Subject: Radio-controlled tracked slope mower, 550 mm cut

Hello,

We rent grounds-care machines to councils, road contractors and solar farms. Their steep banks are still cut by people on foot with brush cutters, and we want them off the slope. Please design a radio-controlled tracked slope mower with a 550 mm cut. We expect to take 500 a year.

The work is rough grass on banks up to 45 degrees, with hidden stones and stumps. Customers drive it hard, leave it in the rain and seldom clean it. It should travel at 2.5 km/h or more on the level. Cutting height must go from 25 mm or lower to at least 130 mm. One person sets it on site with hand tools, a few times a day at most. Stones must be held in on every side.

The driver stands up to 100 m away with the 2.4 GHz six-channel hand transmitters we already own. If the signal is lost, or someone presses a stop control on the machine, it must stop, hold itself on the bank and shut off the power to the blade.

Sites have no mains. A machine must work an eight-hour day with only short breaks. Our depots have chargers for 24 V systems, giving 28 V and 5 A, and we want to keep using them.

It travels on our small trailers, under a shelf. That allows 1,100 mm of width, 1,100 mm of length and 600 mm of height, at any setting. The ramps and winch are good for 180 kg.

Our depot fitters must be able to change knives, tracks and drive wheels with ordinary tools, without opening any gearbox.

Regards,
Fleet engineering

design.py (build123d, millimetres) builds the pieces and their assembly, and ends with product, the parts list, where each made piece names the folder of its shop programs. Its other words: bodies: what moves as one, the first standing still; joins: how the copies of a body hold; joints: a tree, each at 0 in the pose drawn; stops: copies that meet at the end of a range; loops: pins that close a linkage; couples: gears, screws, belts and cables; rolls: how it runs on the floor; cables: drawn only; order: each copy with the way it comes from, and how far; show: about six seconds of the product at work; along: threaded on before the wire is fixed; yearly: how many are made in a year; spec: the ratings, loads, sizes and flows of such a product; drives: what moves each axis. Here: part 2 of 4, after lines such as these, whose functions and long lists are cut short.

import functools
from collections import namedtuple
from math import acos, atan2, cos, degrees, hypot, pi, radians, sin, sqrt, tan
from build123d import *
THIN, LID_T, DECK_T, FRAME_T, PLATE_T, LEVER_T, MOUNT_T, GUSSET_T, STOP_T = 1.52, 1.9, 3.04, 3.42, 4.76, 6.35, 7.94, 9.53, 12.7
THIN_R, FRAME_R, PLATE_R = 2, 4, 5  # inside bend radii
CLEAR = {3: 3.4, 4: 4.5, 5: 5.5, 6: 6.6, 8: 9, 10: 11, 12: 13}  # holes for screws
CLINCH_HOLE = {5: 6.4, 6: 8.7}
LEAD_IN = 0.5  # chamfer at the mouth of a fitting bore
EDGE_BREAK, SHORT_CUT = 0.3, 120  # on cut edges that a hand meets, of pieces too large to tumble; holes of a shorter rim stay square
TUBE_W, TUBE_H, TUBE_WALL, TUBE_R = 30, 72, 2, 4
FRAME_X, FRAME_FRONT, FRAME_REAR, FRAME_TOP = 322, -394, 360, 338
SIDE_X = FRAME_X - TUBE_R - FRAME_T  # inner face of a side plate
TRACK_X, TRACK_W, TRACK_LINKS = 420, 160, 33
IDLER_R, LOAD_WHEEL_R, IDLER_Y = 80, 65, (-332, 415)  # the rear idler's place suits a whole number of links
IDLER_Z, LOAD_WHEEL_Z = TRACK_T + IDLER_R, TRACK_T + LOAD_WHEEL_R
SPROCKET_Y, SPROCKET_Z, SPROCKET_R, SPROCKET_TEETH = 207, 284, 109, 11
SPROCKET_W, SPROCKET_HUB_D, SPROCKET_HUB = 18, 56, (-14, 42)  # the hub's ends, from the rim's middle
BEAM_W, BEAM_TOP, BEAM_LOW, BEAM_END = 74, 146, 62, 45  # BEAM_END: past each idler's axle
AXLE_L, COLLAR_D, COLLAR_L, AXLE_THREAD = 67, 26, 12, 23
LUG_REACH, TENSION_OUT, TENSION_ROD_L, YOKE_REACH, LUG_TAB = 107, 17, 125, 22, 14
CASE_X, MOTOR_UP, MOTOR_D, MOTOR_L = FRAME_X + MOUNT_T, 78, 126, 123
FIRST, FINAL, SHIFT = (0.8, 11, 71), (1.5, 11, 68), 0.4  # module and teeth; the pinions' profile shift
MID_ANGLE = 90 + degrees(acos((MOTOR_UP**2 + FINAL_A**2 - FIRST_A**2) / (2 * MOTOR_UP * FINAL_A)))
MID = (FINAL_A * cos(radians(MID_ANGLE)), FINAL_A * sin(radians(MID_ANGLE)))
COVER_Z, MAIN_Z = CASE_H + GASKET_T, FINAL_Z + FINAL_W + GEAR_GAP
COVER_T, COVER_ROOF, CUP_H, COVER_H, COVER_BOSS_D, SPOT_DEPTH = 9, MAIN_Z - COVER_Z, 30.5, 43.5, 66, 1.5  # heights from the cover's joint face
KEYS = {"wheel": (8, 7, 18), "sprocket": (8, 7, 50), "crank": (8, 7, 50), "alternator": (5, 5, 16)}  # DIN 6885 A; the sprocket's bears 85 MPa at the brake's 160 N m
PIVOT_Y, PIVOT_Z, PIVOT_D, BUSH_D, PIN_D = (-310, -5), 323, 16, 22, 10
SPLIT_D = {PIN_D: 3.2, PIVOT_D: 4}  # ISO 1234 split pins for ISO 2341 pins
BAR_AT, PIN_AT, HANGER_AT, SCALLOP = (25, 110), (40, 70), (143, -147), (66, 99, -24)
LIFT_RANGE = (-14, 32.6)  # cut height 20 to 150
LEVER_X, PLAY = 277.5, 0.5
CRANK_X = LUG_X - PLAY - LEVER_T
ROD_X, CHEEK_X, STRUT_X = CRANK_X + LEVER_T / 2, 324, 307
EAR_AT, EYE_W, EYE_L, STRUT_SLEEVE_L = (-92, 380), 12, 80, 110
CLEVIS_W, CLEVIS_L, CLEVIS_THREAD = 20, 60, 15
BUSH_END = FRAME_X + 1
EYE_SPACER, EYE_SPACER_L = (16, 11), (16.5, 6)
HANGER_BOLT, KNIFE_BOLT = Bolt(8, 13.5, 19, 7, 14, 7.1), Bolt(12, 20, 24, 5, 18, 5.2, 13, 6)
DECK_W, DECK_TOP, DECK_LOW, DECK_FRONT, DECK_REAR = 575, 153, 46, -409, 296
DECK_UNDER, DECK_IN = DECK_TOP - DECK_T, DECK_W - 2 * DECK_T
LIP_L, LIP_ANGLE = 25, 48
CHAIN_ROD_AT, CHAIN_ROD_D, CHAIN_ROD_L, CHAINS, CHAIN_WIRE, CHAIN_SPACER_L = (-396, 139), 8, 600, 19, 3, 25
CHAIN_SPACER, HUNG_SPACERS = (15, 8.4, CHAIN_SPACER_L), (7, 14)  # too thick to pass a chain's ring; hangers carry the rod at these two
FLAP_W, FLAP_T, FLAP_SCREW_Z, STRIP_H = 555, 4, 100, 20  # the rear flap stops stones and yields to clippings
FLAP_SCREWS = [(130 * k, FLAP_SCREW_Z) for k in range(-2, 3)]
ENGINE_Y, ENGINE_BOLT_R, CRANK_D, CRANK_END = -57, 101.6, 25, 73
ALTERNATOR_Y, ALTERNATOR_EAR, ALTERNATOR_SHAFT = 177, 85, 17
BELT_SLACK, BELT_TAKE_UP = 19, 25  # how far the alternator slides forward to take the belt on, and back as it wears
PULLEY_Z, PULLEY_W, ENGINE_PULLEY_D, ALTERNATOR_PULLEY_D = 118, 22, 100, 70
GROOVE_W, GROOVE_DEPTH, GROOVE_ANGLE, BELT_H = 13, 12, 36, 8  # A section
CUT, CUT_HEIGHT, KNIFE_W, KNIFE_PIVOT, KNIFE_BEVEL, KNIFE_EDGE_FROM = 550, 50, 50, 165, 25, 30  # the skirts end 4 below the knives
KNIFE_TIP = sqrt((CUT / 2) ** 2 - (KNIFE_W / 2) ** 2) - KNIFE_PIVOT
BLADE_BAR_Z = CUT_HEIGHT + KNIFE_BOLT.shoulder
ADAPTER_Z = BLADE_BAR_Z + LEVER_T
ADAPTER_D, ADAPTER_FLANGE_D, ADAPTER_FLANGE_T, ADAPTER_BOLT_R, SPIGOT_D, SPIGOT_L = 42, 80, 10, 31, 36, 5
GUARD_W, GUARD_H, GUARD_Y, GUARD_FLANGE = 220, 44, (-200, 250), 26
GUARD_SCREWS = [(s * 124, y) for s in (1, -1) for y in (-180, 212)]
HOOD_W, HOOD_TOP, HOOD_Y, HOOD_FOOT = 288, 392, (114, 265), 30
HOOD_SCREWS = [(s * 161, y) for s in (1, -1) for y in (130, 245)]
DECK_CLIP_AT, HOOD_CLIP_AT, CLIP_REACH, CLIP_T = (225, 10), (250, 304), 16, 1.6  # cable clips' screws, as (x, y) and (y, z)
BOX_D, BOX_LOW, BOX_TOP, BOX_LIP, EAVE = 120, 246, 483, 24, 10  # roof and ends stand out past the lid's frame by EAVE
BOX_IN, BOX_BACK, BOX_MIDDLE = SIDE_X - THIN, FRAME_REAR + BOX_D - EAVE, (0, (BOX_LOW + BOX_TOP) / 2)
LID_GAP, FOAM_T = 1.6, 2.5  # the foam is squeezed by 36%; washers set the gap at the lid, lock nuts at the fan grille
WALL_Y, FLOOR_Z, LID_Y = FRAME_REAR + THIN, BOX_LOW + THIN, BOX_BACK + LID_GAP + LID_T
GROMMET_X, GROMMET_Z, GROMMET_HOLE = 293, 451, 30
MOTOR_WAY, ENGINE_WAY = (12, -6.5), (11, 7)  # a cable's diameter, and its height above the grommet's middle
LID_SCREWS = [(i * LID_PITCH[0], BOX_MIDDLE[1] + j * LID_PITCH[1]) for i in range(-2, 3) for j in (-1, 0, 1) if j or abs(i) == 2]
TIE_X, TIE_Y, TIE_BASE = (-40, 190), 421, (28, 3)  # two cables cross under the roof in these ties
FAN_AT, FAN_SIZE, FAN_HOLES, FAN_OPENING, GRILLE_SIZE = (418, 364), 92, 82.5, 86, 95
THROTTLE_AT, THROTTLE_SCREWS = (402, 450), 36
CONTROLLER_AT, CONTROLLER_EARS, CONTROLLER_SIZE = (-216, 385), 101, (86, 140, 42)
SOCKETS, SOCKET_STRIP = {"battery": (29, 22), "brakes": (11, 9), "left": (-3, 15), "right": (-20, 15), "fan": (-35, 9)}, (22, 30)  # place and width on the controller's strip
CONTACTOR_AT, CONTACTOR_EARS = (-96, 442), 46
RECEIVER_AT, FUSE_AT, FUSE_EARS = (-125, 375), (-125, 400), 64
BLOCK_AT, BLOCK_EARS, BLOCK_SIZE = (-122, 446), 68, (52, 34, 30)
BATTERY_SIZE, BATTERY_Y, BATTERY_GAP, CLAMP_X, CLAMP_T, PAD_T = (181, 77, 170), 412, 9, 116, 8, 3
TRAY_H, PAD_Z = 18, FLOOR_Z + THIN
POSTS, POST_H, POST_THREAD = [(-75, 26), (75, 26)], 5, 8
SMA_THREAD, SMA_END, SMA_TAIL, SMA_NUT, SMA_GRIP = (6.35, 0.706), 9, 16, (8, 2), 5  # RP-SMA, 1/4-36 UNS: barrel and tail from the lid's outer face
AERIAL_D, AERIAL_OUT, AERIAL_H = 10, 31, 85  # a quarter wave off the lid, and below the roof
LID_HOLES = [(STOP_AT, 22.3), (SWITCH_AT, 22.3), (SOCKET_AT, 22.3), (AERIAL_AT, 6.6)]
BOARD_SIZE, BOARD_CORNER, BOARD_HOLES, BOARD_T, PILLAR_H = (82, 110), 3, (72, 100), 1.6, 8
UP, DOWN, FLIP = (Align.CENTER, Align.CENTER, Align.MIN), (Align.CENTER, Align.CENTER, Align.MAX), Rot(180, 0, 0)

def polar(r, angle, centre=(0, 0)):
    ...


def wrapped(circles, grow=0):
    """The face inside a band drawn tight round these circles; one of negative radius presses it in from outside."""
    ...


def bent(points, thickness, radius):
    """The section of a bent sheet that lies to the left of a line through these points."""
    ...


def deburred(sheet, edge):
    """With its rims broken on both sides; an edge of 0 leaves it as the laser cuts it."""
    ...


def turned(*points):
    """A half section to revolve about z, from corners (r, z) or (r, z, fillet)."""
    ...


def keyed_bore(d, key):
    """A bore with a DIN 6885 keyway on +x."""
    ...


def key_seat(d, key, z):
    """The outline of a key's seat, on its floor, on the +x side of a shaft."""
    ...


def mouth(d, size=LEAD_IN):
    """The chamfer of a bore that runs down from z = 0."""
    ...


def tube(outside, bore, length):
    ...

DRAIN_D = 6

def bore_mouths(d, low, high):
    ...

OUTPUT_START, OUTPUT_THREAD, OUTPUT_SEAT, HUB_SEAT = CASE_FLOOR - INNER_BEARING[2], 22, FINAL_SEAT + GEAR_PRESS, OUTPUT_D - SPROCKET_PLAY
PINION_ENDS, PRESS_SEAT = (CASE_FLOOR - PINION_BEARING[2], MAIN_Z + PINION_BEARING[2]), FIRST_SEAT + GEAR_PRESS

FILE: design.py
def strut_length(lift):
    pin = polar(hypot(*PIN_AT), degrees(atan2(PIN_AT[1], PIN_AT[0])) + lift, (PIVOT_Y[0], PIVOT_Z))
    return hypot(pin[0] - EAR_AT[0], pin[1] - EAR_AT[1])


STRUT_WEB = round(strut_length(LIFT_RANGE[0]) - 2 * EYE_L - 0.1, 1)


def make_turnbuckle_sleeve():
    """Both eyes bottom on the web between its threads at the lowest cut."""
    with BuildPart() as p:
        Cylinder(7.5, STRUT_SLEEVE_L)
        with BuildSketch():
            RegularPolygon(8, 6, major_radius=False)
        extrude(amount=10, both=True)
        Hole(5)
        Cylinder(5, STRUT_WEB)
    return p.part


def make_long_eye_spacer():
    return tube(*EYE_SPACER, EYE_SPACER_L[0])


def make_short_eye_spacer():
    return tube(*EYE_SPACER, EYE_SPACER_L[1])


def shoulder_profile(bolt):
    """From the thread's tip up to the head; the face that bears is at z = 0."""
    root = -bolt.shoulder - bolt.pilot
    tip, fit = root - bolt.thread, bolt.pilot_d / 2 - 0.025  # with room for its zinc flake
    pilot = [(fit, root + LEAD_IN), (fit, -bolt.shoulder)] if bolt.pilot else []
    return [(0.4 * bolt.d, tip), (bolt.d / 2, tip + 0.1 * bolt.d), (bolt.d / 2, root), *pilot, (bolt.shoulder_d / 2, -bolt.shoulder), (bolt.shoulder_d / 2, 0)]


def thread_relief(bolt):
    """Its radius, its width and where it begins."""
    return 0.39 * bolt.d, 0.25 * bolt.d, -bolt.shoulder - bolt.pilot


def shoulder_bolt(bolt):
    profile, (r, width, root) = shoulder_profile(bolt), thread_relief(bolt)
    with BuildPart() as p:
        with BuildSketch():
            RegularPolygon(bolt.flats / 2, 6, major_radius=False)
        extrude(amount=bolt.head)
        revolve(turned((0, profile[0][1]), *profile, (0, 0)), Axis.Z)
        revolve(turned((r, root), (r, root - width), (bolt.d, root - width), (bolt.d, root)), Axis.Z, mode=Mode.SUBTRACT)
    return p.part


def make_hanger_bolt():
    return shoulder_bolt(HANGER_BOLT)


def make_knife_bolt():
    """Its pilot fits a reamed hole in the blade bar and takes the knife's pull; the thread only clamps."""
    return shoulder_bolt(KNIFE_BOLT)


# ---------------------------------------------------------------- Deck, guards and blade

ENGINE_BOLTS = [polar(ENGINE_BOLT_R, a) for a in (90, 210, 330)]


def make_deck(edge=EDGE_BREAK):
    """Top, two skirts, a rear wall and the sloping front lip from one blank; its origin is on the floor."""
    half, corner = DECK_W / 2, DECK_T + FRAME_R
    lip = polar(LIP_L, 180 + LIP_ANGLE, (DECK_FRONT, DECK_TOP))
    front, back = DECK_FRONT + corner * tan(radians(LIP_ANGLE / 2)), DECK_REAR - corner
    across = bent([(half, DECK_LOW), (half, DECK_TOP), (-half, DECK_TOP), (-half, DECK_LOW)], DECK_T, FRAME_R)
    along = bent([(DECK_REAR, DECK_LOW + 40), (DECK_REAR, DECK_TOP), (DECK_FRONT, DECK_TOP), lip], DECK_T, FRAME_R)
    with BuildPart() as skirts:
        extrude(Plane.XZ.offset(-front) * across, amount=back - front, dir=(0, 1, 0))
        fillet(skirts.edges().filter_by(Axis.X).group_by(Axis.Z)[0], 6)
    with BuildPart() as ends:
        extrude(Plane.YZ * along, amount=half - corner, both=True)
    folds = [deburred(fold.part, edge) for fold in (skirts, ends)]
    with BuildPart() as p:
        add(folds)
        with Locations(Location((0, *CHAIN_ROD_AT), (0, 90, 0))):
            Cylinder(CHAIN_ROD_D / 2 + 0.25, DECK_W + 2, mode=Mode.SUBTRACT)
        with BuildSketch(Plane.XY.offset(DECK_TOP)):
            with Locations((0, ENGINE_Y)):
                Circle(65)
                with Locations(*ENGINE_BOLTS):
                    Circle(CLEAR[8] / 2)
            with Locations((0, ALTERNATOR_Y + (BELT_TAKE_UP - BELT_SLACK) / 2)):
                SlotCenterToCenter(BELT_SLACK + BELT_TAKE_UP, 66, rotation=90)
                with Locations((ALTERNATOR_EAR, 0), (-ALTERNATOR_EAR, 0)):
                    RectangleRounded(CLEAR[8], BELT_SLACK + BELT_TAKE_UP + CLEAR[8], 1)  # the bolts' square necks slide in these
            with Locations(DECK_CLIP_AT):
                Circle(CLEAR[6] / 2)
            with Locations(*GUARD_SCREWS, *HOOD_SCREWS):
                Circle(CLINCH_HOLE[6] / 2)
        extrude(amount=-DECK_T, mode=Mode.SUBTRACT)
        with BuildSketch(Plane.XZ.offset(-DECK_REAR)):
            with Locations(*FLAP_SCREWS):
                Circle(CLEAR[6] / 2)
        extrude(amount=DECK_T, mode=Mode.SUBTRACT)
    return p.part


def deck_lug(bore):
    with BuildPart() as p:
        with BuildSketch():
            Circle(16)
            Rectangle(32, PIVOT_Z + HANGER_AT[1] - DECK_TOP, align=(Align.CENTER, Align.MAX))
            Circle(bore / 2, mode=Mode.SUBTRACT)
        extrude(amount=LEVER_T)
    return p.part


def make_front_deck_lug():
    return deck_lug(HANGER_BOLT.shoulder_d + 0.3)


def make_rear_deck_lug():
    return deck_lug(HANGER_BOLT.d + 0.2)


def make_chain_rod():
    return dowel(CHAIN_ROD_D, CHAIN_ROD_L)


def make_rod_hanger():
    high = DECK_UNDER - CHAIN_ROD_AT[1]
    with BuildPart() as p:
        with BuildSketch():
            add(wrapped([(0, 0, 10.5), (24, high, 2), (-7.5, high, 2)]))
            with Locations((0, high)):
                Rectangle(60, 10, align=(Align.CENTER, Align.MIN), mode=Mode.SUBTRACT)
            Circle(CHAIN_SPACER[0] / 2 + 0.2, mode=Mode.SUBTRACT)
        extrude(amount=DECK_T)
    return p.part


def flap_plate(low, thickness):
    """Drawn as seen from the rear, with y = 0 on the floor."""
    with BuildPart() as p:
        with BuildSketch() as s:
            with Locations((0, low)):
                Rectangle(FLAP_W, FLAP_SCREW_Z + STRIP_H / 2 - low, align=(Align.CENTER, Align.MIN))
            fillet(s.vertices(), 4)
            with Locations(*FLAP_SCREWS):
                Circle(CLEAR[6] / 2, mode=Mode.SUBTRACT)
        extrude(amount=thickness)
    return p.part


def make_rear_flap():
    return flap_plate(DECK_LOW, FLAP_T)


def make_flap_strip(edge=EDGE_BREAK):
    return deburred(flap_plate(FLAP_SCREW_Z - STRIP_H / 2, DECK_T), edge)


def make_chain_spacer():
    return tube(*CHAIN_SPACER)


def make_guard_chain():
    """A ring on the rod, which lies along x through the origin, and three long links of DIN 763; swung back, it stays 15 short of the knives."""
    wire, bend, pitch, ring = CHAIN_WIRE / 2, 6.3, 26, 8.5
    straight, top = pitch + 2 * wire - 2 * bend, CHAIN_ROD_D / 2 + wire - ring
    with BuildPart() as link:
        with BuildSketch(Plane.XY.offset(straight / 2)):
            with Locations((bend, 0)):
                Circle(wire)
        revolve(axis=Axis((0, 0, straight / 2), (0, -1, 0)), revolution_arc=180)
        with Locations((bend, 0), (-bend, 0)):
            Cylinder(wire, straight)
        add(link.part.rotate(Axis.Y, 180))
    with BuildPart() as p:
        with Locations((0, 0, top)):
            Torus(ring, wire, rotation=(0, 90, 0))
        for k, turn in enumerate((-20, 35, -20)):
            add(Pos(0, 0, top - ring + wire - (k + 0.5) * (pitch + 0.2) - 0.2) * Rot(0, 0, turn) * link.part)
    return p.part


def make_belt_guard():
    """A tray under the deck, closed at both ends, with the deck's underside at z = 0"""
    half, out, corner = GUARD_W / 2, GUARD_W / 2 + GUARD_FLANGE, THIN + THIN_R
    across = bent([(out, 0), (half, 0), (half, THIN - GUARD_H), (-half, THIN - GUARD_H), (-half, 0), (-out, 0)], THIN, THIN_R)
    along = bent([(GUARD_Y[0], -0.5), (GUARD_Y[0], -GUARD_H), (GUARD_Y[1], -GUARD_H), (GUARD_Y[1], -0.5)], THIN, THIN_R)
    with BuildPart() as p:
        extrude(Plane.XZ.offset(-GUARD_Y[0] - corner) * across, amount=GUARD_Y[1] - GUARD_Y[0] - 2 * corner, dir=(0, 1, 0))
        extrude(Plane.YZ * along, amount=half - THIN_R, both=True)
        with Locations((0, ENGINE_Y)):
            Hole(ADAPTER_D / 2 + 2.5)
        with Locations(*GUARD_SCREWS):
            Hole(CLEAR[6] / 2)
    return p.part


def make_alternator_cover():
    """Stands on the deck, which is at z = 0, and is open to the rear for air and cable."""
    half, out, high, corner = HOOD_W / 2, HOOD_W / 2 + HOOD_FOOT, HOOD_TOP - DECK_TOP, THIN + THIN_R
    across = bent([(out, THIN), (half, THIN), (half, high), (-half, high), (-half, THIN), (-out, THIN)], THIN, THIN_R)
    along = bent([(HOOD_Y[1], high), (HOOD_Y[0], high), (HOOD_Y[0], high - 45)], THIN, THIN_R)
    with BuildPart() as p:
        extrude(Plane.XZ.offset(-HOOD_Y[0] - corner) * across, amount=HOOD_Y[1] - HOOD_Y[0] - corner, dir=(0, 1, 0))
        extrude(Plane.YZ * along, amount=half - corner, both=True)
        with Locations(*HOOD_SCREWS):
            Hole(CLEAR[6] / 2)
        with Locations(Location((-half, HOOD_CLIP_AT[0], HOOD_CLIP_AT[1] - DECK_TOP), (0, 90, 0))):
            Cylinder(CLEAR[6] / 2, 4 * THIN, mode=Mode.SUBTRACT)
    return p.part


CLIP_RISE = ENGINE_WAY[0] / 2 + 2


def make_cable_clip():
    """DIN 3016, rubber lined, about its screw; the cable runs along y on its -x side."""
    with BuildPart() as p:
        with BuildSketch(Plane.XZ):
            Rectangle(CLIP_REACH, CLIP_T, align=(Align.MAX, Align.MIN))
            with Locations((-CLIP_REACH, CLIP_RISE)):
                Circle(CLIP_RISE)
                Circle(ENGINE_WAY[0] / 2, mode=Mode.SUBTRACT)
        extrude(amount=6, both=True)
        Cylinder(7, CLIP_T, align=UP)
        Hole(CLEAR[6] / 2)
    return p.part


def groove(d):
    """(r, z) of the V groove's four corners, from the pulley's lower side up."""
    floor = GROOVE_W / 2 - GROOVE_DEPTH * tan(radians(GROOVE_ANGLE / 2))
    return [(d / 2 - depth, PULLEY_W / 2 + z) for depth, z in ((0, -GROOVE_W / 2), (GROOVE_DEPTH, -floor), (GROOVE_DEPTH, floor), (0, GROOVE_W / 2))]


def pulley(d, shaft, key):
    bore = keyed_bore(shaft, key)
    with BuildPart() as p:
        revolve(turned((0, 0), (d / 2 - 0.5, 0), (d / 2, 0.5), *groove(d), (d / 2, PULLEY_W - 0.5), (d / 2 - 0.5, PULLEY_W), (0, PULLEY_W)), Axis.Z)
        extrude(bore, amount=PULLEY_W, mode=Mode.SUBTRACT)
        add(bore_mouths(shaft, 0, PULLEY_W), mode=Mode.SUBTRACT)
    return p.part


def make_engine_pulley():
    return pulley(ENGINE_PULLEY_D, CRANK_D, KEYS["crank"])


def make_alternator_pulley():
    return pulley(ALTERNATOR_PULLEY_D, ALTERNATOR_SHAFT, KEYS["alternator"])


def make_v_belt():
    back = wrapped([(0, ENGINE_Y, ENGINE_PULLEY_D / 2), (0, ALTERNATOR_Y, ALTERNATOR_PULLEY_D / 2)]).outer_wire()
    wide, narrow = GROOVE_W / 2, GROOVE_W / 2 - BELT_H * tan(radians(GROOVE_ANGLE / 2))
    with BuildPart() as p:
        with BuildSketch(Plane(back @ 0, x_dir=(0, 0, 1), z_dir=back % 0)):
            Polygon((-wide, 0), (-narrow, -BELT_H), (narrow, -BELT_H), (wide, 0), align=None)
        sweep(path=back)
    return p.part


ADAPTER_L = PULLEY_Z - ADAPTER_Z
ADAPTER_SPIGOT = [(SPIGOT_D / 2 - LEAD_IN, -SPIGOT_L), (SPIGOT_D / 2 - 0.015, LEAD_IN - SPIGOT_L), (SPIGOT_D / 2 - 0.015, 0)]  # centres the blade bar
ADAPTER_OUTSIDE = [(ADAPTER_FLANGE_D / 2 - 0.5, 0), (ADAPTER_FLANGE_D / 2, 0.5), (ADAPTER_FLANGE_D / 2, ADAPTER_FLANGE_T), (ADAPTER_D / 2 + 2, ADAPTER_FLANGE_T), (ADAPTER_D / 2, ADAPTER_FLANGE_T + 2),
                   (ADAPTER_D / 2, ADAPTER_L - 1), (ADAPTER_D / 2 - 1, ADAPTER_L)]
ADAPTER_BOLTS, KNIFE_HOLES = ([(r, 0), (-r, 0)] for r in (ADAPTER_BOLT_R, KNIFE_PIVOT))


def make_blade_adapter():
    bore = keyed_bore(CRANK_D, KEYS["crank"])
    with BuildPart() as p:
        revolve(turned((0, -SPIGOT_L), *ADAPTER_SPIGOT, *ADAPTER_OUTSIDE, (0, ADAPTER_L)), Axis.Z)
        extrude(bore, amount=ADAPTER_L, both=True, mode=Mode.SUBTRACT)
        with Locations((0, 0, ADAPTER_L)):
            add(mouth(CRANK_D), mode=Mode.SUBTRACT)
        with Locations(*ADAPTER_BOLTS):
            Hole(4)
    return p.part


def blade_bar_blank(centre_d):
    with BuildPart() as p:
        with BuildSketch():
            add(wrapped([(*KNIFE_HOLES[0], 24), (0, 0, 42), (*KNIFE_HOLES[1], 24), (0, 0, 42)]))
            for holes, d in (([(0, 0)], centre_d), (ADAPTER_BOLTS, CLEAR[8])):
                with Locations(*holes):
                    Circle(d / 2, mode=Mode.SUBTRACT)
        extrude(amount=LEVER_T)
    return p.part


def make_blade_bar():
    blank = deburred(blade_bar_blank(SPIGOT_D), EDGE_BREAK)
    with BuildPart() as p:
        add(blank)
        with Locations((0, 0, LEVER_T)):
            add(mouth(SPIGOT_D), mode=Mode.SUBTRACT)
        with Locations(*[Pos(*at) * FLIP for at in KNIFE_HOLES]):
            CounterSinkHole(KNIFE_BOLT.pilot_d / 2, KNIFE_BOLT.pilot_d / 2 + LEAD_IN, counter_sink_angle=90)
    return p.part


def knife_blank():
    with BuildPart() as p:
        with BuildSketch():
            Circle(KNIFE_W / 2 - 4)
            Polygon((0, 4 - KNIFE_W / 2), (KNIFE_EDGE_FROM - 10, 4 - KNIFE_W / 2), (KNIFE_EDGE_FROM, -KNIFE_W / 2), (KNIFE_TIP, -KNIFE_W / 2), (KNIFE_TIP, KNIFE_W / 2), (0, KNIFE_W / 2 - 4), align=None)
            Circle(KNIFE_BOLT.shoulder_d / 2 + 0.15, mode=Mode.SUBTRACT)
        extrude(amount=PLATE_T)
    return p.part


def make_knife():
    """Swings on its bolt; the edge leads toward -y."""
    blank, edge = knife_blank(), -KNIFE_W / 2
    with BuildPart() as p:
        add(blank)
        with BuildSketch(Plane.YZ.offset(KNIFE_EDGE_FROM)):
            Polygon((edge, 0), (edge + 6 / tan(radians(KNIFE_BEVEL)), 6), (edge, 6), align=None)
        extrude(amount=KNIFE_TIP, mode=Mode.SUBTRACT)
    return p.part


# ---------------------------------------------------------------- Engine, about its crankshaft, with the deck's top at z = 0

CASE_TOP, SHROUD_LOW, FAN_TOP, HEAD_Y, CYLINDER_X = 150, 205, 285, -232, 15
ENGINE_PLUG = (114, 0, 62)
SHROUD_PLAN = [(0, 166), (70, 158), (122, 125), (139, 60), (140, -10), (129, -105), (97, -178), (50, -212), (0, -219)]
TONGUE = [(-223.5, 41, 236), (-214, 43, 243), (-195, 46, 251), (-160, 53, 263), (-120, 63, 274), (-85, 75, 280), (-50, 84, 282)]  # y, half width, crown
LOUVRES = [(30 - 2.4 * k, -128 - 11 * k, 264 - 3.2 * k, 24 - 2.4 * k) for k in range(5)]  # middle, floor and length
PANEL = [(10, -191), (22, -189), (33, -172), (46, -125), (58, -92), (28, -101), (18, -112)]  # sunk on each side of the cover's spine


def shroud_plan(z, inset=0, nose=0, tail=0):
    """The shroud's outline at a height, drawn in all round, and further at its nose and tail."""
    half = [(x * (1 - inset / 140), y * (1 - (inset + (nose if y < 0 else tail)) / (219 if y < 0 else 166)), z) for x, y in SHROUD_PLAN]
    return Wire([Edge.make_spline([Vector(p) for p in half + [(-x, y, z) for x, y, z in half[-2:0:-1]]], periodic=True, parameters=list(range(2 * len(half) - 1)))])


def make_engine_block():
    """Sump, crankcase, cylinder and head as one solid, without piston and valves"""
    with BuildPart() as p:
        revolve(turned((0, -10), (30, -10), (32, 0), (96, 0), (100, 24), (108, 26), (108, 36), (100, 38), (100, CASE_TOP), (0, CASE_TOP)), Axis.Z)
        with PolarLocations(100, 18):
            Box(22, 5, 26, align=UP)
        with Locations(*ENGINE_BOLTS):
            Cylinder(13, 38, align=UP)
        with Locations((CYLINDER_X, -155, 50)):
            Box(78, 154, CASE_TOP - 50, align=UP)
        with Locations(*[(CYLINDER_X, y, 40) for y in range(-108, -180, -10)]):
            Box(112, 3, CASE_TOP - 44, align=UP)  # cooling fins
        with BuildSketch(Plane.XZ.offset(186)):
            with Locations((CYLINDER_X - 2, 94)):
                RectangleRounded(136, 112, 16)
        extrude(amount=-HEAD_Y - 186)
        with Locations((-66, -205, 100)):
            Cylinder(19, 24, rotation=(0, 90, 0))  # exhaust port
        with Locations(*[Location((x, HEAD_Y, z), (90, 0, 0)) for x, z in ((-34, 62), (-38, 136))]):
            Cylinder(8, 7, align=UP)  # head bolts
        with Locations((-30, -218, CASE_TOP), Location((-107, -20, 14), (0, -90, 0))):
            Cylinder(9, 16, align=DOWN)
            add(hexagon(8, 6))  # plug in the head, and oil drain
        with Locations((2, -209, CASE_TOP + 3)):
            Cylinder(8, 44, rotation=(90, 0, 0))  # spark plug's cap
        with Locations((-60, -194, CASE_TOP)):
            Cylinder(3, 10)
        with Locations((20, -194, CASE_TOP + 4)):
            Cylinder(1, 160, rotation=(0, 90, 0))  # link of the automatic choke
        with Locations(*[(x, -125, 0) for x in (-12, 15, 42)]):
            Box(5, 70, 51, align=UP)  # ribs under the cylinder
        with Locations(ENGINE_PLUG):
            Box(20, 26, 18, align=(Align.MAX, Align.CENTER, Align.CENTER))  # plug of the starter, ignition and brake leads
        Cylinder(15.05, 2 * CASE_TOP, mode=Mode.SUBTRACT)
        with Locations(*ENGINE_BOLTS):
            Cylinder(4, 26, align=UP, mode=Mode.SUBTRACT)
    return p.part


CRANK_SHOULDER, CRANK_KEY_Z = PULLEY_Z + PULLEY_W - DECK_TOP, 112 - DECK_TOP


def make_crankshaft():
    """With the flywheel under the shroud."""
    end, seat = CRANK_END - DECK_TOP, key_seat(CRANK_D, KEYS["crank"], CRANK_KEY_Z)
    with BuildPart() as p:
        revolve(turned((0, end), (CRANK_D / 2 - 1, end), (CRANK_D / 2 - 0.02, end + 1), (CRANK_D / 2 - 0.02, CRANK_SHOULDER), (17, CRANK_SHOULDER), (17, -10.3), (15, -10.3), (15, CASE_TOP + 0.3),
                       (24, CASE_TOP + 0.3), (24, CASE_TOP + 12), (85, CASE_TOP + 12), (85, CASE_TOP + 45), (0, CASE_TOP + 45)), Axis.Z)
        extrude(seat, amount=6, mode=Mode.SUBTRACT)
        with Locations((0, 0, end)):
            Cylinder(5, 32, align=UP, mode=Mode.SUBTRACT)
    return p.part


def make_engine_cowl():
    """The black fan housing, with the fuel tank in its tail."""
    with BuildPart() as p:
        add(Solid.make_loft([shroud_plan(CASE_TOP, 22, 22), shroud_plan(CASE_TOP + 30, 10, 20), shroud_plan(SHROUD_LOW, 8, 8)], True))
        Cylinder(92, SHROUD_LOW, align=UP, mode=Mode.SUBTRACT)
    return p.part


@functools.cache
def fan_cover_body():
    arch = lambda y, half, crown: Wire([Edge.make_three_point_arc((half - 3, y, crown - half / 9), (0, y, crown), (3 - half, y, crown - half / 9)),
                                        *Wire.make_polygon([(3 - half, y, crown - half / 9), (-half, y, SHROUD_LOW), (half, y, SHROUD_LOW), (half - 3, y, crown - half / 9)], False).edges()])
    with BuildPart() as p:
        add(Solid.make_loft([arch(*row) for row in TONGUE]))
        revolve(turned((0, SHROUD_LOW), (99, SHROUD_LOW), (99, FAN_TOP - 14), (95, FAN_TOP - 5), (88, FAN_TOP), (0, FAN_TOP)), Axis.Z)
    return p.part


def make_fan_cover():
    cells = [(x, y) for row in range(-9, 10) for column in range(-9, 10) if hypot(x := 11 * (column + row % 2 / 2), y := 9.5 * row) < 80 and hypot(x / 44, y / 36) > 1]
    body, outline = fan_cover_body(), Face(Wire.make_polygon([(x, y, 240) for x, y in PANEL]))
    panel = Solid.extrude(outline.fillet_2d(6, outline.vertices()), (0, 0, 50))
    panels = [panel, panel.mirror(Plane.YZ)]
    with BuildPart() as p:
        add(body)
        add([panel - Pos(0, 0, -2.5) * body for panel in panels], mode=Mode.SUBTRACT)
        for x, y, z, length in LOUVRES:
            with Locations(*[Location((s * x, y, z), (0, 0, s * 14)) for s in (1, -1)]):
                Box(length, 5.5, 20, align=UP, mode=Mode.SUBTRACT)
        with Locations((41, -109, 267), (-41, -109, 267)):
            Cylinder(5.5, 20, align=UP, mode=Mode.SUBTRACT)
        revolve(turned((84, FAN_TOP - 1), (87.5, FAN_TOP - 1), (87.5, FAN_TOP + 2, 1.5), (84, FAN_TOP + 2, 1.5)).rotate(Axis.Z, -70), Axis.Z, 320)  # rim of the grille
        with BuildSketch(Plane.XY.offset(FAN_TOP)):
            Ellipse(36, 28)
        extrude(amount=1.5)
        add([Solid.extrude(Face(Wire.make_polygon([(*polar(4.8, a, cell), FAN_TOP + 1) for a in range(30, 390, 60)])), (0, 0, -9)) for cell in cells], mode=Mode.SUBTRACT)
    return p.part


FILLER_AT, FILLER_Z = (104, 116), 246


def make_engine_shroud():
    cover = fan_cover_body()
    with BuildPart() as p:
        add(Solid.make_loft([shroud_plan(SHROUD_LOW), shroud_plan(232, 1), shroud_plan(241, 9, 3)], True))
        add(Solid.make_loft([shroud_plan(238, 14, 14), shroud_plan(254, 19, 38, 8), shroud_plan(264, 28, 62, 20), shroud_plan(269, 42, 82, 30)]))
        add(cover, mode=Mode.SUBTRACT)
        with Locations((*FILLER_AT, FILLER_Z)):
            Cylinder(29, 40, align=UP, mode=Mode.SUBTRACT)
        with Locations((*FILLER_AT, 230)):
            Cylinder(19, FILLER_Z - 230, align=UP)
    return p.part


def make_fuel_cap():
    with BuildPart() as p:
        with Locations((*FILLER_AT, FILLER_Z)):
            Cylinder(27, 24, align=UP)
            fillet(p.edges().sort_by(Axis.Z)[-1], 4)
            with PolarLocations(28.5, 12):
                Cylinder(3.5, 24, align=UP, mode=Mode.SUBTRACT)
    return p.part


def make_starter_grip():
    cover = fan_cover_body()
    with BuildPart() as p:
        with Locations(Location((-66, 90, 278), (0, 0, 36))):
            Box(78, 18, 16)
            fillet(p.edges(), 5)
            Box(14, 34, 10, align=(Align.CENTER, Align.MAX, Align.CENTER))
        add(cover, mode=Mode.SUBTRACT)
    return p.part


def make_valve_cover():
    corners, face = [(62, 66, 14), (62, 134, 14), (-8, 134, 14), (-22, 96, 14), (14, 64, 14)], Plane.XZ.offset(-HEAD_Y)
    bolts = [(79, 62), (0, 52), (74, 143), (-14, 146)]
    with BuildPart() as p:
        with BuildSketch(face):
            add(wrapped(corners, 4))
            with Locations(*bolts):
                Circle(9)
        extrude(amount=3)
        add(Solid.make_loft([face.offset(depth) * wrapped(corners, grow).outer_wire() for depth, grow in ((3, -1), (15, -4), (19, -9))], True))
        with BuildSketch(face.offset(3)):
            with Locations(*bolts):
                RegularPolygon(5, 6)
        extrude(amount=5)
    return p.part


def make_muffler():
    """In its slotted heat shield, with the tail pipe turned forward and down."""
    with BuildPart() as p:
        with Locations((-121, -186, 36)):
            Box(86, 138, 112, align=UP)
        fillet(p.edges(), 9)
        with BuildSketch(Plane.YZ.offset(-142)):
            with Locations((-186, 92)):
                Rectangle(150, 120)
                RectangleRounded(136, 110, 8, mode=Mode.SUBTRACT)
        extrude(amount=1.5, mode=Mode.SUBTRACT)  # seam of the shield's halves
        for width, high in ((46, 2), (32, 6)):
            with BuildSketch(Plane.XY.offset(148)):
                with Locations((-104, -186)):
                    Circle(width / 2)
                    Rectangle(17, width, align=(Align.MIN, Align.CENTER))
                with Locations((-87, -186)):
                    Rectangle(20, 2 * width, align=(Align.MIN, Align.CENTER), mode=Mode.SUBTRACT)
            extrude(amount=high)  # stepped boss
        with BuildSketch(Plane.XZ.offset(255)):
            with Locations((-110, 92)), GridLocations(25, 11.5, 2, 8):
                SlotOverall(20, 5.5)
        extrude(amount=-4, mode=Mode.SUBTRACT)
        with BuildSketch(Plane.YZ.offset(-164)):
            with Locations((-186, 60)), GridLocations(14, 12, 8, 3):
                Circle(3)
        extrude(amount=3, mode=Mode.SUBTRACT)
        with BuildLine() as way:
            Spline((-160, -205, 98), (-188, -212, 95), (-207, -240, 77), tangents=((-1, 0, 0), (-0.3, -1, -0.7)))
        with BuildSketch(Plane(way.line @ 0, z_dir=way.line % 0)):
            Circle(14)
            Circle(12, mode=Mode.SUBTRACT)
        sweep()
    return p.part


def make_carburettor():
    with BuildPart() as p:
        with Locations((118.5, -200, 100)):
            Cylinder(17, 75, rotation=(0, 90, 0))
            Box(40, 44, 46)
        with Locations((120, -198, 0)):
            for r, low, high in ((23, 68, 78), (20, 44, 68), (7, 32, 44), (4, 26, 32), (6, 120, 140)):
                with Locations((0, 0, low)):
                    Cylinder(r, high - low, align=UP)
        with Locations(*[Location((x, -220, z), (90, 0, 0)) for x, z in ((108, 88), (128, 92), (120, 46))]):
            Cylinder(5, 12)
        with Locations((132, -146, 122)):
            Box(12, 70, 2)  # control plate, with the governor's lever
        with BuildSketch(Plane.XZ.offset(111)):
            Polygon((126, 122), (134, 122), (134, 184), (152, 184), (152, 194), (126, 194), align=None)
            with Locations((147, 189)):
                Circle(2, mode=Mode.SUBTRACT)
        extrude(amount=2)
    return p.part


def make_air_cleaner():
    with BuildPart() as p:
        with BuildSketch(Plane.XZ.offset(165)):
            Polygon((156, 66), (172, 52), (212, 68), (216, 168), (198, 198), (172, 203), (156, 192), align=None)
        extrude(amount=62, both=True)
        chamfer(p.faces().filter_by(Axis.Y).edges(), 7)
        with BuildSketch(Plane.XZ.offset(200)):
            Polygon((106, 158), (165, 146), (165, 190), (106, 178), align=None)
        extrude(amount=14, both=True)
        with BuildSketch(Plane.YZ.offset(174)):
            with Locations((-165, 128)):
                RectangleRounded(131, 156, 12)
        extrude(amount=9)  # rim of the lid
        with Locations((180, -195, 203), (180, -140, 203)):
            Box(26, 16, 10)  # catches, between ribs
            with GridLocations(1, 19, 1, 2):
                Box(32, 3, 16)
    return p.part


def make_starter_motor():
    with BuildPart() as p:
        with Locations((-128, 20, CASE_TOP)):
            Cylinder(26, 95, align=DOWN)
            Box(40, 40, 24, align=(Align.MIN, Align.CENTER, Align.MAX))
        Cylinder(100, 2 * CASE_TOP, mode=Mode.SUBTRACT)
    return p.part


def make_flywheel_brake():
    """Stands on the crankcase under the flywheel; spring-applied, released by 24 V"""
    with BuildPart() as p:
        revolve(turned((50, CASE_TOP), (80, CASE_TOP), (80, CASE_TOP + 11.7), (50, CASE_TOP + 11.7)), Axis.Z)
    return p.part


ALTERNATOR_H, ALTERNATOR_EAR_T = 150, 14

def make_alternator():
    """About its shaft, with the deck's top at z = 0"""
    with BuildPart() as p:
        revolve(turned((10.05, -9), (28, -9), (30, 0), (56, 0), (65, 20), (65, 110), (55, 120), (55, ALTERNATOR_H), (0, ALTERNATOR_H), (0, 118), (10.05, 118), (10.05, 100), (45.5, 100),
                       (45.5, 25), (10.05, 25)), Axis.Z)
        with BuildSketch():
            SlotCenterToCenter(2 * ALTERNATOR_EAR, 26)
            Circle(40, mode=Mode.SUBTRACT)
            with Locations((ALTERNATOR_EAR, 0), (-ALTERNATOR_EAR, 0)):
                Circle(CLEAR[8] / 2, mode=Mode.SUBTRACT)
        extrude(amount=ALTERNATOR_EAR_T)
        with Locations((0, 0, 95)), PolarLocations(65, 16):
            Box(12, 7, 22, mode=Mode.SUBTRACT)
        with Locations((-30, 25, ALTERNATOR_H)):
            Cylinder(7, 10, align=UP)  # terminal
    return p.part


ALTERNATOR_KEY_Z = PULLEY_Z + PULLEY_W / 2 + 0.5 - DECK_TOP


def make_alternator_rotor():
    end, r, seat = PULLEY_Z + 1 - DECK_TOP, ALTERNATOR_SHAFT / 2 - 0.02, key_seat(ALTERNATOR_SHAFT, KEYS["alternator"], ALTERNATOR_KEY_Z)
    with BuildPart() as p:
        revolve(turned((0, end), (r - 0.5, end), (r, end + 0.5), (r, CRANK_SHOULDER), (13, CRANK_SHOULDER), (13, -9.3), (10, -9.3), (10, 25.3), (20, 25.3), (45, 35), (45, 90), (20, 99.7), (10, 99.7),
                       (10, 116), (0, 116)), Axis.Z)
        extrude(seat, amount=5, mode=Mode.SUBTRACT)
        with Locations((0, 0, end)):
            Cylinder(4, 18, align=UP, mode=Mode.SUBTRACT)
    return p.part


# ---------------------------------------------------------------- Electrical box


def spread(at, pitch):
    return [(at[0] + s * pitch / 2, at[1]) for s in (1, -1)]


WALL_SCREWS = spread(CONTROLLER_AT, CONTROLLER_EARS) + spread(CONTACTOR_AT, CONTACTOR_EARS)
FLOOR_SCREWS = spread(FUSE_AT, FUSE_EARS) + spread(BLOCK_AT, BLOCK_EARS)


def make_box_shell(edge=EDGE_BREAK):
    """Roof, front and floor; its origin is on the floor under the frame's middle."""
    section = bent([(BOX_BACK + EAVE, BOX_TOP), (FRAME_REAR, BOX_TOP), (FRAME_REAR, BOX_LOW), (BOX_BACK, BOX_LOW)], THIN, THIN_R)
    with BuildPart() as p:
        extrude(Plane.YZ * section, amount=BOX_IN, both=True)
        with BuildSketch(Plane.XZ.offset(-FRAME_REAR)):
            with Locations((GROMMET_X, GROMMET_Z), (-GROMMET_X, GROMMET_Z)):
                Circle(GROMMET_HOLE / 2)
            with Locations(*WALL_SCREWS):
                Circle(CLEAR[5] / 2)
        extrude(amount=-THIN, mode=Mode.SUBTRACT)
        with BuildSketch(Plane.XY.offset(BOX_LOW)):
            for holes, d in (([(CLAMP_X, BATTERY_Y)], CLEAR[8]), (FLOOR_SCREWS, CLEAR[5]), (spread((0, 460), 600), DRAIN_D)):  # the last two drain it
                with Locations(*holes):
                    Circle(d / 2)
            with Locations((105, 459)), GridLocations(88, 1, 4, 1):
                SlotOverall(80, 8)  # air leaves downward, behind the batteries
        extrude(amount=THIN, mode=Mode.SUBTRACT)
    return deburred(p.part, edge)


def box_end(holes, edge):
    with BuildPart() as p:
        with BuildSketch():
            with Locations((FRAME_REAR + BOX_D / 2, BOX_MIDDLE[1])):
                RectangleRounded(BOX_D, BOX_TOP - BOX_LOW, THIN + THIN_R)
            for at, d in holes:
                with Locations(at):
                    Circle(d / 2, mode=Mode.SUBTRACT)
        extrude(amount=THIN)
    return deburred(p.part, edge)


FAN_SCREWS = [(FAN_AT[0] + a * FAN_HOLES / 2, FAN_AT[1] + b * FAN_HOLES / 2) for a in (1, -1) for b in (1, -1)]


def make_throttle_end(edge=EDGE_BREAK):
    return box_end([(at, CLEAR[5]) for at in spread(THROTTLE_AT, THROTTLE_SCREWS)], edge)


def make_fan_end(edge=EDGE_BREAK):
    return box_end([(FAN_AT, FAN_OPENING), *[(at, CLEAR[4]) for at in FAN_SCREWS]], edge)


LID_FRAME = (2 * BOX_IN, BOX_TOP - BOX_LOW - 2 * THIN)
LID_SIZE, LID_OPENING = [size - 2 for size in LID_FRAME], (2 * (SIDE_X - BOX_LIP - 2), BOX_TOP - BOX_LOW - 2 * BOX_LIP)


def lid_plate(size, thickness, holes, opening=False):
    with BuildPart() as p:
        with BuildSketch():
            with Locations(BOX_MIDDLE):
                RectangleRounded(*size, 1)
                if opening:
                    RectangleRounded(*LID_OPENING, 4, mode=Mode.SUBTRACT)
            for at, d in holes:
                with Locations(at):
                    Circle(d / 2, mode=Mode.SUBTRACT)
        extrude(amount=thickness)
    return p.part


def make_lid_frame():
    """Seam-welded into the box; gives the gasket one flat land all round."""
    return lid_plate(LID_FRAME, THIN, [(at, CLINCH_HOLE[5]) for at in LID_SCREWS], opening=True)


def make_box_lid(edge=EDGE_BREAK):
    return deburred(lid_plate(LID_SIZE, LID_T, LID_HOLES + [(at, CLEAR[5]) for at in LID_SCREWS]), edge)


def make_lid_gasket():
    """Closed-cell EPDM; its holes hold the spacers."""
    return lid_plate(LID_SIZE, FOAM_T, [(at, WASHER[6][0]) for at in LID_SCREWS], opening=True)


def make_battery():
    """6-DZF-20 case, with its two M5 posts on top."""
    with BuildPart() as p:
        Box(*BATTERY_SIZE, align=UP)
        fillet(p.edges().filter_by(Axis.Z), 5)
        with Locations(*[(*at, BATTERY_SIZE[2] + POST_H) for at in POSTS]):
            Cylinder(7, POST_H, align=DOWN)
            Cylinder(2.5, POST_THREAD, align=DOWN, mode=Mode.SUBTRACT)
    return p.part


def make_post_fuse():
    """Its lug lies on a battery's post, at z = 0."""
    with BuildPart() as p:
        Cylinder(7, 2, align=UP)
        Box(12, 12, 2, align=(Align.MAX, Align.CENTER, Align.MIN))
        with Locations((-10, 0, 1)):
            Box(36, 16, 10, align=(Align.MAX, Align.CENTER, Align.CENTER))
        Hole(CLEAR[5] / 2)
    return p.part


def make_cable_tie():
    """On its self-adhesive base; two cables run through it along x."""
    side, thick = TIE_BASE
    with BuildPart() as p:
        Box(side, side, thick, align=UP)
        with BuildSketch(Plane.YZ):
            with Locations((0, thick + MOTOR_WAY[0] / 2)):
                SlotCenterToCenter(MOTOR_WAY[0], MOTOR_WAY[0] + 2.6)
                SlotCenterToCenter(MOTOR_WAY[0], MOTOR_WAY[0], mode=Mode.SUBTRACT)
        extrude(amount=2.4, both=True)
    return p.part


def make_battery_tray():
    half_x, half_y, corner = BATTERY_SIZE[0] + BATTERY_GAP / 2 + THIN + 0.6, BATTERY_SIZE[1] / 2 + THIN + 0.6, THIN + THIN_R
    across, along = (bent([(-half, TRAY_H), (-half, 0), (half, 0), (half, TRAY_H)], THIN, THIN_R) for half in (half_y, half_x))
    with BuildPart() as p:
        extrude(Plane.YZ * across, amount=half_x - corner - 2, both=True)
        extrude(Plane.XZ * along, amount=half_y - corner - 2, both=True)
        Hole(6)
    return p.part


def make_battery_pad():
    with BuildPart() as p:
        with BuildSketch():
            RectangleRounded(2 * BATTERY_SIZE[0] + BATTERY_GAP - 4, BATTERY_SIZE[1] - 4, 5)
            Circle(6, mode=Mode.SUBTRACT)
        extrude(amount=PAD_T)
    return p.part


def make_battery_clamp():
    """Of plastic, since it lies close to two terminals."""
    with BuildPart() as p:
        with BuildSketch():
            RectangleRounded(140, 30, 5)
            Circle(CLEAR[8] / 2, mode=Mode.SUBTRACT)
        extrude(amount=CLAMP_T)
    return p.part


def eared_unit(size, ears, ear_t):
    """A case on z = 0 with an ear for an M5 screw on each side."""
    with BuildPart() as p:
        Box(*size, align=UP)
        fillet(p.edges().filter_by(Axis.Z), 3)
        with BuildSketch():
            SlotCenterToCenter(ears, 14)
            with GridLocations(ears, 1, 2, 1):
                Circle(CLEAR[5] / 2, mode=Mode.SUBTRACT)
        extrude(amount=ear_t)
    return p.part


def make_track_controller():
    case = eared_unit(CONTROLLER_SIZE, CONTROLLER_EARS, 3)
    with BuildPart() as p:
        add(case)
        with Locations((0, 0, CONTROLLER_SIZE[2])), GridLocations(*BOARD_HOLES, 2, 2):
            Cylinder(3, PILLAR_H, align=UP)
            with Locations((0, 0, PILLAR_H)):
                Cylinder(1.5, 7, align=DOWN, mode=Mode.SUBTRACT)
        with Locations((0, (CONTROLLER_SIZE[1] + SOCKET_STRIP[0]) / 2, SOCKET_STRIP[1])):
            Box(CONTROLLER_SIZE[0] - 2, *SOCKET_STRIP, align=DOWN)
        with BuildSketch(Plane.XY.offset(SOCKET_STRIP[1])) as sockets:  # they face the lid, and two cut corners key each plug
            for x, width in SOCKETS.values():
                with Locations((x, (CONTROLLER_SIZE[1] + SOCKET_STRIP[0]) / 2)):
                    Rectangle(width, 17)
            chamfer(sockets.vertices().group_by(Axis.Y)[-1], 2.5)
        extrude(amount=-10, mode=Mode.SUBTRACT)
        with Locations((-CONTROLLER_SIZE[0] / 2, 0, 26)), GridLocations(1, 9, 1, 13):
            Box(8, 4, 28, mode=Mode.SUBTRACT)  # fins in the fan's stream
    return p.part


def make_relay_board():
    with BuildPart() as p:
        with BuildSketch():
            RectangleRounded(*BOARD_SIZE, BOARD_CORNER)
            with GridLocations(*BOARD_HOLES, 2, 2):
                Circle(1.6, mode=Mode.SUBTRACT)
        extrude(amount=BOARD_T)
    return p.part


def make_contactor():
    return eared_unit((30, 44, 46), CONTACTOR_EARS, 3)


def make_fuse_holder():
    return eared_unit((48, 30, 26), FUSE_EARS, 3)


def make_fuse_block():
    return eared_unit(BLOCK_SIZE, BLOCK_EARS, 3)


def make_receiver():
    with BuildPart() as p:
        Box(48, 30, 15, align=UP)
        fillet(p.edges().filter_by(Axis.Z), 3)
    return p.part


def panel_unit(*head, shank=11, length=40):
    """Goes into the lid, whose outer face is at z = 0, and takes a nut behind it."""
    with BuildPart() as p:
        revolve(turned((0, -length), (shank - 1.2, -length), (shank - 1.2, -12), (shank, -12), (shank, 0), *head), Axis.Z)
    return p.part


def make_stop_button():
    return panel_unit((15, 0), (15, 10), (9, 10), (9, 16), (20, 16), (20, 24), (14, 29), (0, 30))


def make_main_switch():
    body = panel_unit((15, 0), (15, 8), (0, 8))
    with BuildPart() as p:
        add(body)
        with Locations((0, 0, 8)):
            Box(4, 22, 20, align=UP)
    return p.part


def make_charging_socket():
    return panel_unit((15, 0), (15, 4), (8, 4), (8, -10), (0, -10), length=24)


def make_aerial_socket():
    """Comes through the lid from inside, and seals on it with its flange; the lid's outer face is at z = 0."""
    barrel = SMA_THREAD[0] / 2
    with BuildPart() as p:
        with BuildSketch(Plane.XY.offset(-LID_T)):
            RegularPolygon(5.5, 6, major_radius=False)
        extrude(amount=-3)
        revolve(turned((0, -SMA_TAIL), (2, -SMA_TAIL), (2, -LID_T), (barrel, -LID_T), (barrel, SMA_END - LEAD_IN), (barrel - LEAD_IN, SMA_END), (0, SMA_END)), Axis.Z)
    return p.part


def make_aerial_nut():
    with BuildPart() as p:
        with BuildSketch():
            RegularPolygon(SMA_NUT[0] / 2, 6, major_radius=False)
            Circle(SMA_THREAD[0] / 2, mode=Mode.SUBTRACT)
        extrude(amount=SMA_NUT[1])
    return p.part


def make_aerial():
    """A sleeve dipole, wholly outside the steel box, upright like the transmitter's; its swivel nut draws it onto the socket's end. Its y points down."""
    r, foot = AERIAL_D / 2, SMA_END - SMA_GRIP
    with BuildPart() as p:
        with BuildSketch(Plane.XY.offset(foot)):
            RegularPolygon(SMA_NUT[0] / 2, 6, major_radius=False)
        extrude(amount=8)
        with Locations((0, 0, foot + 8)):
            Cylinder(r - 1, AERIAL_OUT - foot - 8, align=UP)
        with Locations(Location((0, 0, AERIAL_OUT), (90, 0, 0))):
            add(Solid.revolve(turned((0, -r - 1), (r, -r - 1, 2), (r, 20), (r - 1, AERIAL_H, 3), (0, AERIAL_H)), 360, Axis.Z))
        with Locations((0, 0, foot)):
            Cylinder(SMA_THREAD[0] / 2, SMA_GRIP, align=UP, mode=Mode.SUBTRACT)
    return p.part


def make_grommet():
    """Grips two cables; its y points down."""
    hole = GROMMET_HOLE / 2
    with BuildPart() as p:
        revolve(turned((0, 3), (hole - 0.5, 3), (hole + 0.8, 0), (hole, 0), (hole, -THIN), (hole + 2.5, -THIN), (hole + 1, -THIN - 3), (0, -THIN - 3)), Axis.Z)
        for d, up in (MOTOR_WAY, ENGINE_WAY):
            with Locations((0, -up)):
                Hole(d / 2)
    return p.part


FAN_T, GRILLE_T = 25, 3


def fan_frame(size, opening, thickness):
    with BuildPart() as p:
        with BuildSketch():
            RectangleRounded(size, size, 5)
            add(opening, mode=Mode.SUBTRACT)
            with GridLocations(FAN_HOLES, FAN_HOLES, 2, 2):
                Circle(CLEAR[4] / 2, mode=Mode.SUBTRACT)
        extrude(amount=thickness)
    return p.part


def make_fan():
    """Blows inward; its frame and impeller are one solid"""
    with BuildSketch() as opening:
        Circle(FAN_SIZE / 2 - 2)
        Circle(18, mode=Mode.SUBTRACT)
        with PolarLocations(31, 7):
            Rectangle(36, 5, rotation=20, mode=Mode.SUBTRACT)
    return fan_frame(FAN_SIZE, opening.sketch, FAN_T)


def make_fan_grille():
    """The air inlet: a mesh sunk in its frame."""
    with BuildSketch() as opening:
        with GridLocations(6, 6, 11, 11):
            Rectangle(4.6, 4.6)
    frame = fan_frame(GRILLE_SIZE, opening.sketch, GRILLE_T)
    with BuildPart() as p:
        add(frame)
        with BuildSketch(Plane.XY.offset(GRILLE_T)):
            RectangleRounded(76, 76, 10)
        extrude(amount=-GRILLE_T / 2, mode=Mode.SUBTRACT)
    return p.part


def make_filter_mat():
    """Open-cell foam on the grille's back; fills the opening, and stops spray and chaff"""
    with BuildPart() as p:
        Cylinder(FAN_OPENING / 2, FOAM_T, align=DOWN)
    return p.part


def make_fan_gasket():
    """Closed-cell EPDM; keeps rain that runs down the box from passing behind the grille"""
    with BuildSketch() as opening:
        Circle(FAN_OPENING / 2)
    return fan_frame(GRILLE_SIZE, opening.sketch, FOAM_T)


def make_throttle_housing():
    """Its back is at z = 0 and its lever stands toward +y."""
    with BuildPart() as p:
        revolve(turned((0, 0), (33, 0), (33, 26), (27, 33), (12, 35), (12, 40), (0, 40)), Axis.Z)
        with Locations((0, 0, 33)), GridLocations(1, 34, 1, 2):
            Box(36, 7, 22)
        with Locations((0, 0, 14)), PolarLocations(32, 5, 180, 225):
            Box(5, 3, 24)  # ribs
        with Locations((0, 0, 40)):
            add(hexagon(6, 4))  # sets the friction
        with BuildSketch(Plane.XY.offset(12)):
            Circle(15)
            Polygon((0, -8), polar(50, 42), (0, 60), polar(50, 138), align=None)
            Circle(5, mode=Mode.SUBTRACT)
        extrude(amount=4, mode=Mode.SUBTRACT)
        with Locations(Location((-8, -30, 14), (90, 0, 0))):
            Cylinder(4.5, 10, align=UP)  # cable ferrule
        with GridLocations(THROTTLE_SCREWS, 1, 2, 1):
            Cylinder(2.5, 12, align=UP, mode=Mode.SUBTRACT)
    return p.part


def make_throttle_lever():
    with BuildPart() as p:
        with BuildSketch(Plane.XY.offset(12.05)):
            Circle(12)
            Rectangle(9, 56, align=(Align.CENTER, Align.MIN))
            Circle(5.03, mode=Mode.SUBTRACT)
        extrude(amount=3.9)
        with BuildSketch(Plane.YZ):
            Polygon((40, 10), (60, 5), (60, 23), (40, 18), align=None)
        extrude(amount=6, both=True)
        with BuildPart() as grip:
            with Locations((0, 63, 14)):
                Cylinder(7.5, 60)
            fillet(grip.edges().filter_by(GeomType.CIRCLE), 3)
    return p.part


# ---------------------------------------------------------------- Standard parts

HEXAGON = {4: (7, 2.8), 5: (8, 3.5), 6: (10, 4), 8: (13, 5.3), 10: (16, 6.4), 12: (18, 7.5), 22: (26, 0)}  # across flats, head height
NUT_H, LOCK_NUT_H = {4: 3.2, 5: 4.7, 6: 5.2, 8: 6.8, 10: 8.4, 12: 10.8}, {4: 5, 5: 6.2, 6: 7, 8: 9.2, 12: 14.4}
WASHER = {6: (12, 6.4, 1.6), 8: (16, 8.4, 1.6), 10: (20, 10.5, 2), 12: (24, 13, 2.5), 16: (30, 17, 3)}


def hexagon(d, height):
    flats = HEXAGON[d][0] / 2
    with BuildPart() as p:
        with BuildSketch():
            RegularPolygon(flats, 6, major_radius=False)
        extrude(amount=height)
        revolve(turned((0, 0), (flats * 1.2, 0), (flats * 1.2, height - flats * 0.14), (flats * 0.96, height), (0, height)), Axis.Z, mode=Mode.INTERSECT)
    return p.part


def shank(d, length):
    return turned((0, 0), (d / 2, 0), (d / 2, 0.1 * d - length), (0.4 * d, -length), (0, -length))


def hex_screw(d, length):
    head = hexagon(d, HEXAGON[d][1])
    with BuildPart() as p:
        add(head)
        revolve(shank(d, length), Axis.Z)
    return p.part


def cap_screw(d, length):
    head, key = {5: (8.5, 4), 6: (10, 5), 8: (13, 6)}[d]
    with BuildPart() as p:
        Cylinder(head / 2, d, align=UP)
        revolve(shank(d, length), Axis.Z)
        with BuildSketch(Plane.XY.offset(d)):
            RegularPolygon(key / 2, 6, major_radius=False)
        extrude(amount=-0.55 * d, mode=Mode.SUBTRACT)
    return p.part


def pan_screw(d, length):
    head, high = {3: (5.6, 2.4), 4: (8, 3.1), 5: (9.5, 3.7)}[d]
    with BuildPart() as p:
        revolve(turned((0, 0), (head / 2, 0), (head / 2, 0.45 * high), (0.3 * head, high), (0, high)), Axis.Z)
        revolve(shank(d, length), Axis.Z)
        with Locations((0, 0, high)), PolarLocations(0, 2, 0, 180):
            Box(0.5 * head, 0.2 * d, high, mode=Mode.SUBTRACT)
    return p.part


def make_alternator_bolt():
    """ISO 8678 M8 x 30: a cup head and a short square neck."""
    with BuildPart() as p:
        revolve(turned((0, 0), (9, 0), (9, 1), (5, 4, 8), (0, 4.8)), Axis.Z)
        revolve(shank(8, 30), Axis.Z)
        with BuildSketch():
            RectangleRounded(8.4, 8.4, 1)
        extrude(amount=-2.8)
    return p.part


def nut(d, height, collar=0):
    body = hexagon(d, height)
    with BuildPart() as p:
        add(body)
        if collar:
            Cylinder(0.45 * HEXAGON[d][0], collar, align=UP)
        Hole(d / 2)
    return p.part


def lock_nut(d):
    return nut(d, NUT_H[d], LOCK_NUT_H[d])


def clinch_nut(d):
    body, high = {5: (8.7, 2), 6: (11, 4)}[d]
    with BuildPart() as p:
        Cylinder(body / 2, high, align=UP)
        Cylinder(CLINCH_HOLE[d] / 2, 0.9, align=DOWN)
        Hole(d / 2)
    return p.part


def rod(d, length):
    with BuildPart() as p:
        Cylinder(d / 2, length, align=DOWN)
        chamfer(p.edges().filter_by(GeomType.CIRCLE), 0.5)
    return p.part


def clevis_pin(d, length, grip):
    """ISO 2341 B; the split pin's hole lies along y, just past the grip."""
    head, high = {10: (18, 4), 16: (25, 4.5)}[d]
    with BuildPart() as p:
        revolve(turned((0, high), (head / 2 - 1, high), (head / 2, high - 1), (head / 2, 0), (d / 2 - 0.03, 0), (d / 2 - 0.03, 1.5 - length), (d / 2 - 1, -length), (0, -length)), Axis.Z)
        with Locations((0, 0, -grip - SPLIT_D[d] / 2)):
            Cylinder(SPLIT_D[d] / 2, d + 2, rotation=(90, 0, 0), mode=Mode.SUBTRACT)
    return p.part


def split_pin(pin, length):
    """ISO 1234, hanging along -y through the middle of a pin, with the end of one leg opened."""
    with BuildPart() as p:
        with Locations((0, pin / 2 + 1.2, 0)):
            Cylinder(SPLIT_D[pin] / 2 - 0.15, length, rotation=(90, 0, 0), align=UP)
        Box(0.15, 4 * length, 10, mode=Mode.SUBTRACT)  # two legs of half-round wire
        with Locations((0, pin / 2 + 3.3, 0)):
            Torus(2.3, 0.8)
        with Locations(Location((0.7, -pin / 2 - 0.6, 0), (90, 45, 0))):
            Cylinder(0.75, 8, align=UP)
    return p.part


def dowel(d, length):
    with BuildPart() as p:
        Cylinder(d / 2, length, align=UP)
        chamfer(p.edges().filter_by(GeomType.CIRCLE), 0.5)
    return p.part


def parallel_key(width, height, length):
    """Lies along z with its floor at x = 0."""
    with BuildPart() as p:
        with BuildSketch(Plane.YZ):
            SlotOverall(length, width, rotation=90)
        extrude(amount=height)
    return p.part


def inner_ring(bore, outside, width, ring):
    return tube(ring, bore, width)


def outer_ring(bore, outside, width, ring):
    """With the balls and seals, which stand back from the faces."""
    race, seal = (outside - (ring - bore)) / 2, ring / 2 + 0.03
    with BuildPart() as p:
        revolve(turned((race, 0), (outside / 2, 0), (outside / 2, width), (race, width), (race, width - 0.3), (seal, width - 0.3), (seal, 0.3), (race, 0.3)), Axis.Z)
    return p.part


# ---------------------------------------------------------------- Places; the left side's copies come first

SIDES = {"left": 1, "right": -1}


def out(s, x, y, z):
    """On side s, with z pointing outward and y up."""
    return Plane((s * x, y, z), x_dir=(0, s, 0), z_dir=(s, 0, 0)).location


def inward(s, x, y, z):
    return out(-s, -x, y, z)


def flat(s, x, thickness, y, z):
    """A plate drawn in side view, with its inner face x from the middle."""
    return out(1, x if s > 0 else -x - thickness, y, z)


def both(places):
    return [place for s in SIDES.values() for place in places(s)]


def facing(point, way, across=(1, 0, 0)):
    return Plane(point, x_dir=across, z_dir=way).location


def meshed(line, wheel_spin, stage):
    """How far a pinion is turned so that a gap meets the wheel's tooth."""
    return line + 180 + 180 / stage[1] - (wheel_spin - line) * stage[2] / stage[1]


def arm(k, at):
    """A point of the front (0) or rear (1) lever, as (y, z)."""
    return (PIVOT_Y[k] + at[0], PIVOT_Z + at[1])


REAR, FRONT, X, Z = (0, 1, 0), (0, -1, 0), (1, 0, 0), (0, 0, 1)
AXLES = [*[(y, IDLER_Z) for y in IDLER_Y], (0, LOAD_WHEEL_Z)]
PINION_SPIN = meshed(MID_ANGLE, 0, FINAL)
ROTOR_SPIN = meshed(degrees(atan2(MOTOR_UP - MID[1], -MID[0])), PINION_SPIN, FIRST)
STRUT = Vector(0, *arm(0, PIN_AT)) - Vector(0, *EAR_AT)
STRUT_WAY = STRUT.normalized()
ENGINE, ALTERNATOR = Pos(0, ENGINE_Y, DECK_TOP), Pos(0, ALTERNATOR_Y, DECK_TOP)
BLADE, BELT_Z = Pos(0, ENGINE_Y, 0), PULLEY_Z + PULLEY_W / 2
FRONT_PIN_GRIP, REAR_PIN_GRIP = (BUSH_END - x + WASHER[16][2] + 0.3 for x in (LEVER_X, CRANK_X))
LEVER_PIN_GRIP, LINK_PIN_GRIP = CHEEK_X - ROD_X + CLEVIS_W / 2 + WASHER[10][2] + 0.3, 24.3
PIN_L = {"front": 60, "rear": 75, "lever": 75, "link": 32}
EAR_X = FRAME_X - TUBE_R
LINK_PINS = [(EAR_X, *EAR_AT), (ROD_X + CLEVIS_W / 2 + WASHER[10][2], *arm(1, PIN_AT))]


def reducer(s):
    return out(s, CASE_X, SPROCKET_Y, SPROCKET_Z)


def in_reducers(*places):
    return both(lambda s: [reducer(s) * place for place in places])


def on_axles(*places):
    return both(lambda s: [out(s, TRACK_X, *axle) * place for axle in AXLES for place in places])


def at_tensioners(place):
    """On the outer and inner wall at each idler, with z off the wall and x toward the lug."""
    return both(lambda s: [facing((s * (TRACK_X + wall * BEAM_W / 2), y, IDLER_Z), (s * wall, 0, 0), (0, -end, 0)) * place for end, y in zip((-1, 1), IDLER_Y) for wall in (1, -1)])


def along_rod(x, turn=90):
    return Location((x, 0, TENSION_OUT), (0, turn, 0))


def on_strut(s, distance, way=1):
    return facing(Vector(s * STRUT_X, *EAR_AT) + STRUT_WAY * distance, STRUT_WAY * way)


def on_wall(at, off=0):
    return facing((at[0], WALL_Y + off, at[1]), REAR)


def on_lid(at):
    return facing((at[0], LID_Y, at[1]), REAR)


WHEEL_RINGS = on_axles(Pos(0, 0, COLLAR_L / 2), FLIP * Pos(0, 0, COLLAR_L / 2))
MAIN_RINGS, INNER_RINGS = in_reducers(Pos(0, 0, MAIN_Z)), in_reducers(Pos(0, 0, OUTPUT_START))
PINION_RINGS = in_reducers(Pos(*MID, PINION_ENDS[0]), Pos(*MID, MAIN_Z))
MOTORS = in_reducers(Pos(0, MOTOR_UP, 0))
FLANGE_SEAT, CUP_SEAT = COVER_Z + COVER_T - SPOT_DEPTH, COVER_Z + CUP_H - SPOT_DEPTH
AXLE_SEATS = at_tensioners(Pos(0, 0, PLATE_T)) + both(lambda s: [out(s, TRACK_X + BEAM_W / 2, *AXLES[2]), inward(s, TRACK_X - BEAM_W / 2, *AXLES[2])])
CLAMP_WASHERS = in_reducers(Pos(0, 0, TRACK_X + SPROCKET_HUB[1] - CASE_X)) + [BLADE * Pos(0, 0, BLADE_BAR_Z) * FLIP]
UNDER_PULLEY = Pos(0, ALTERNATOR_Y, PULLEY_Z) * FLIP
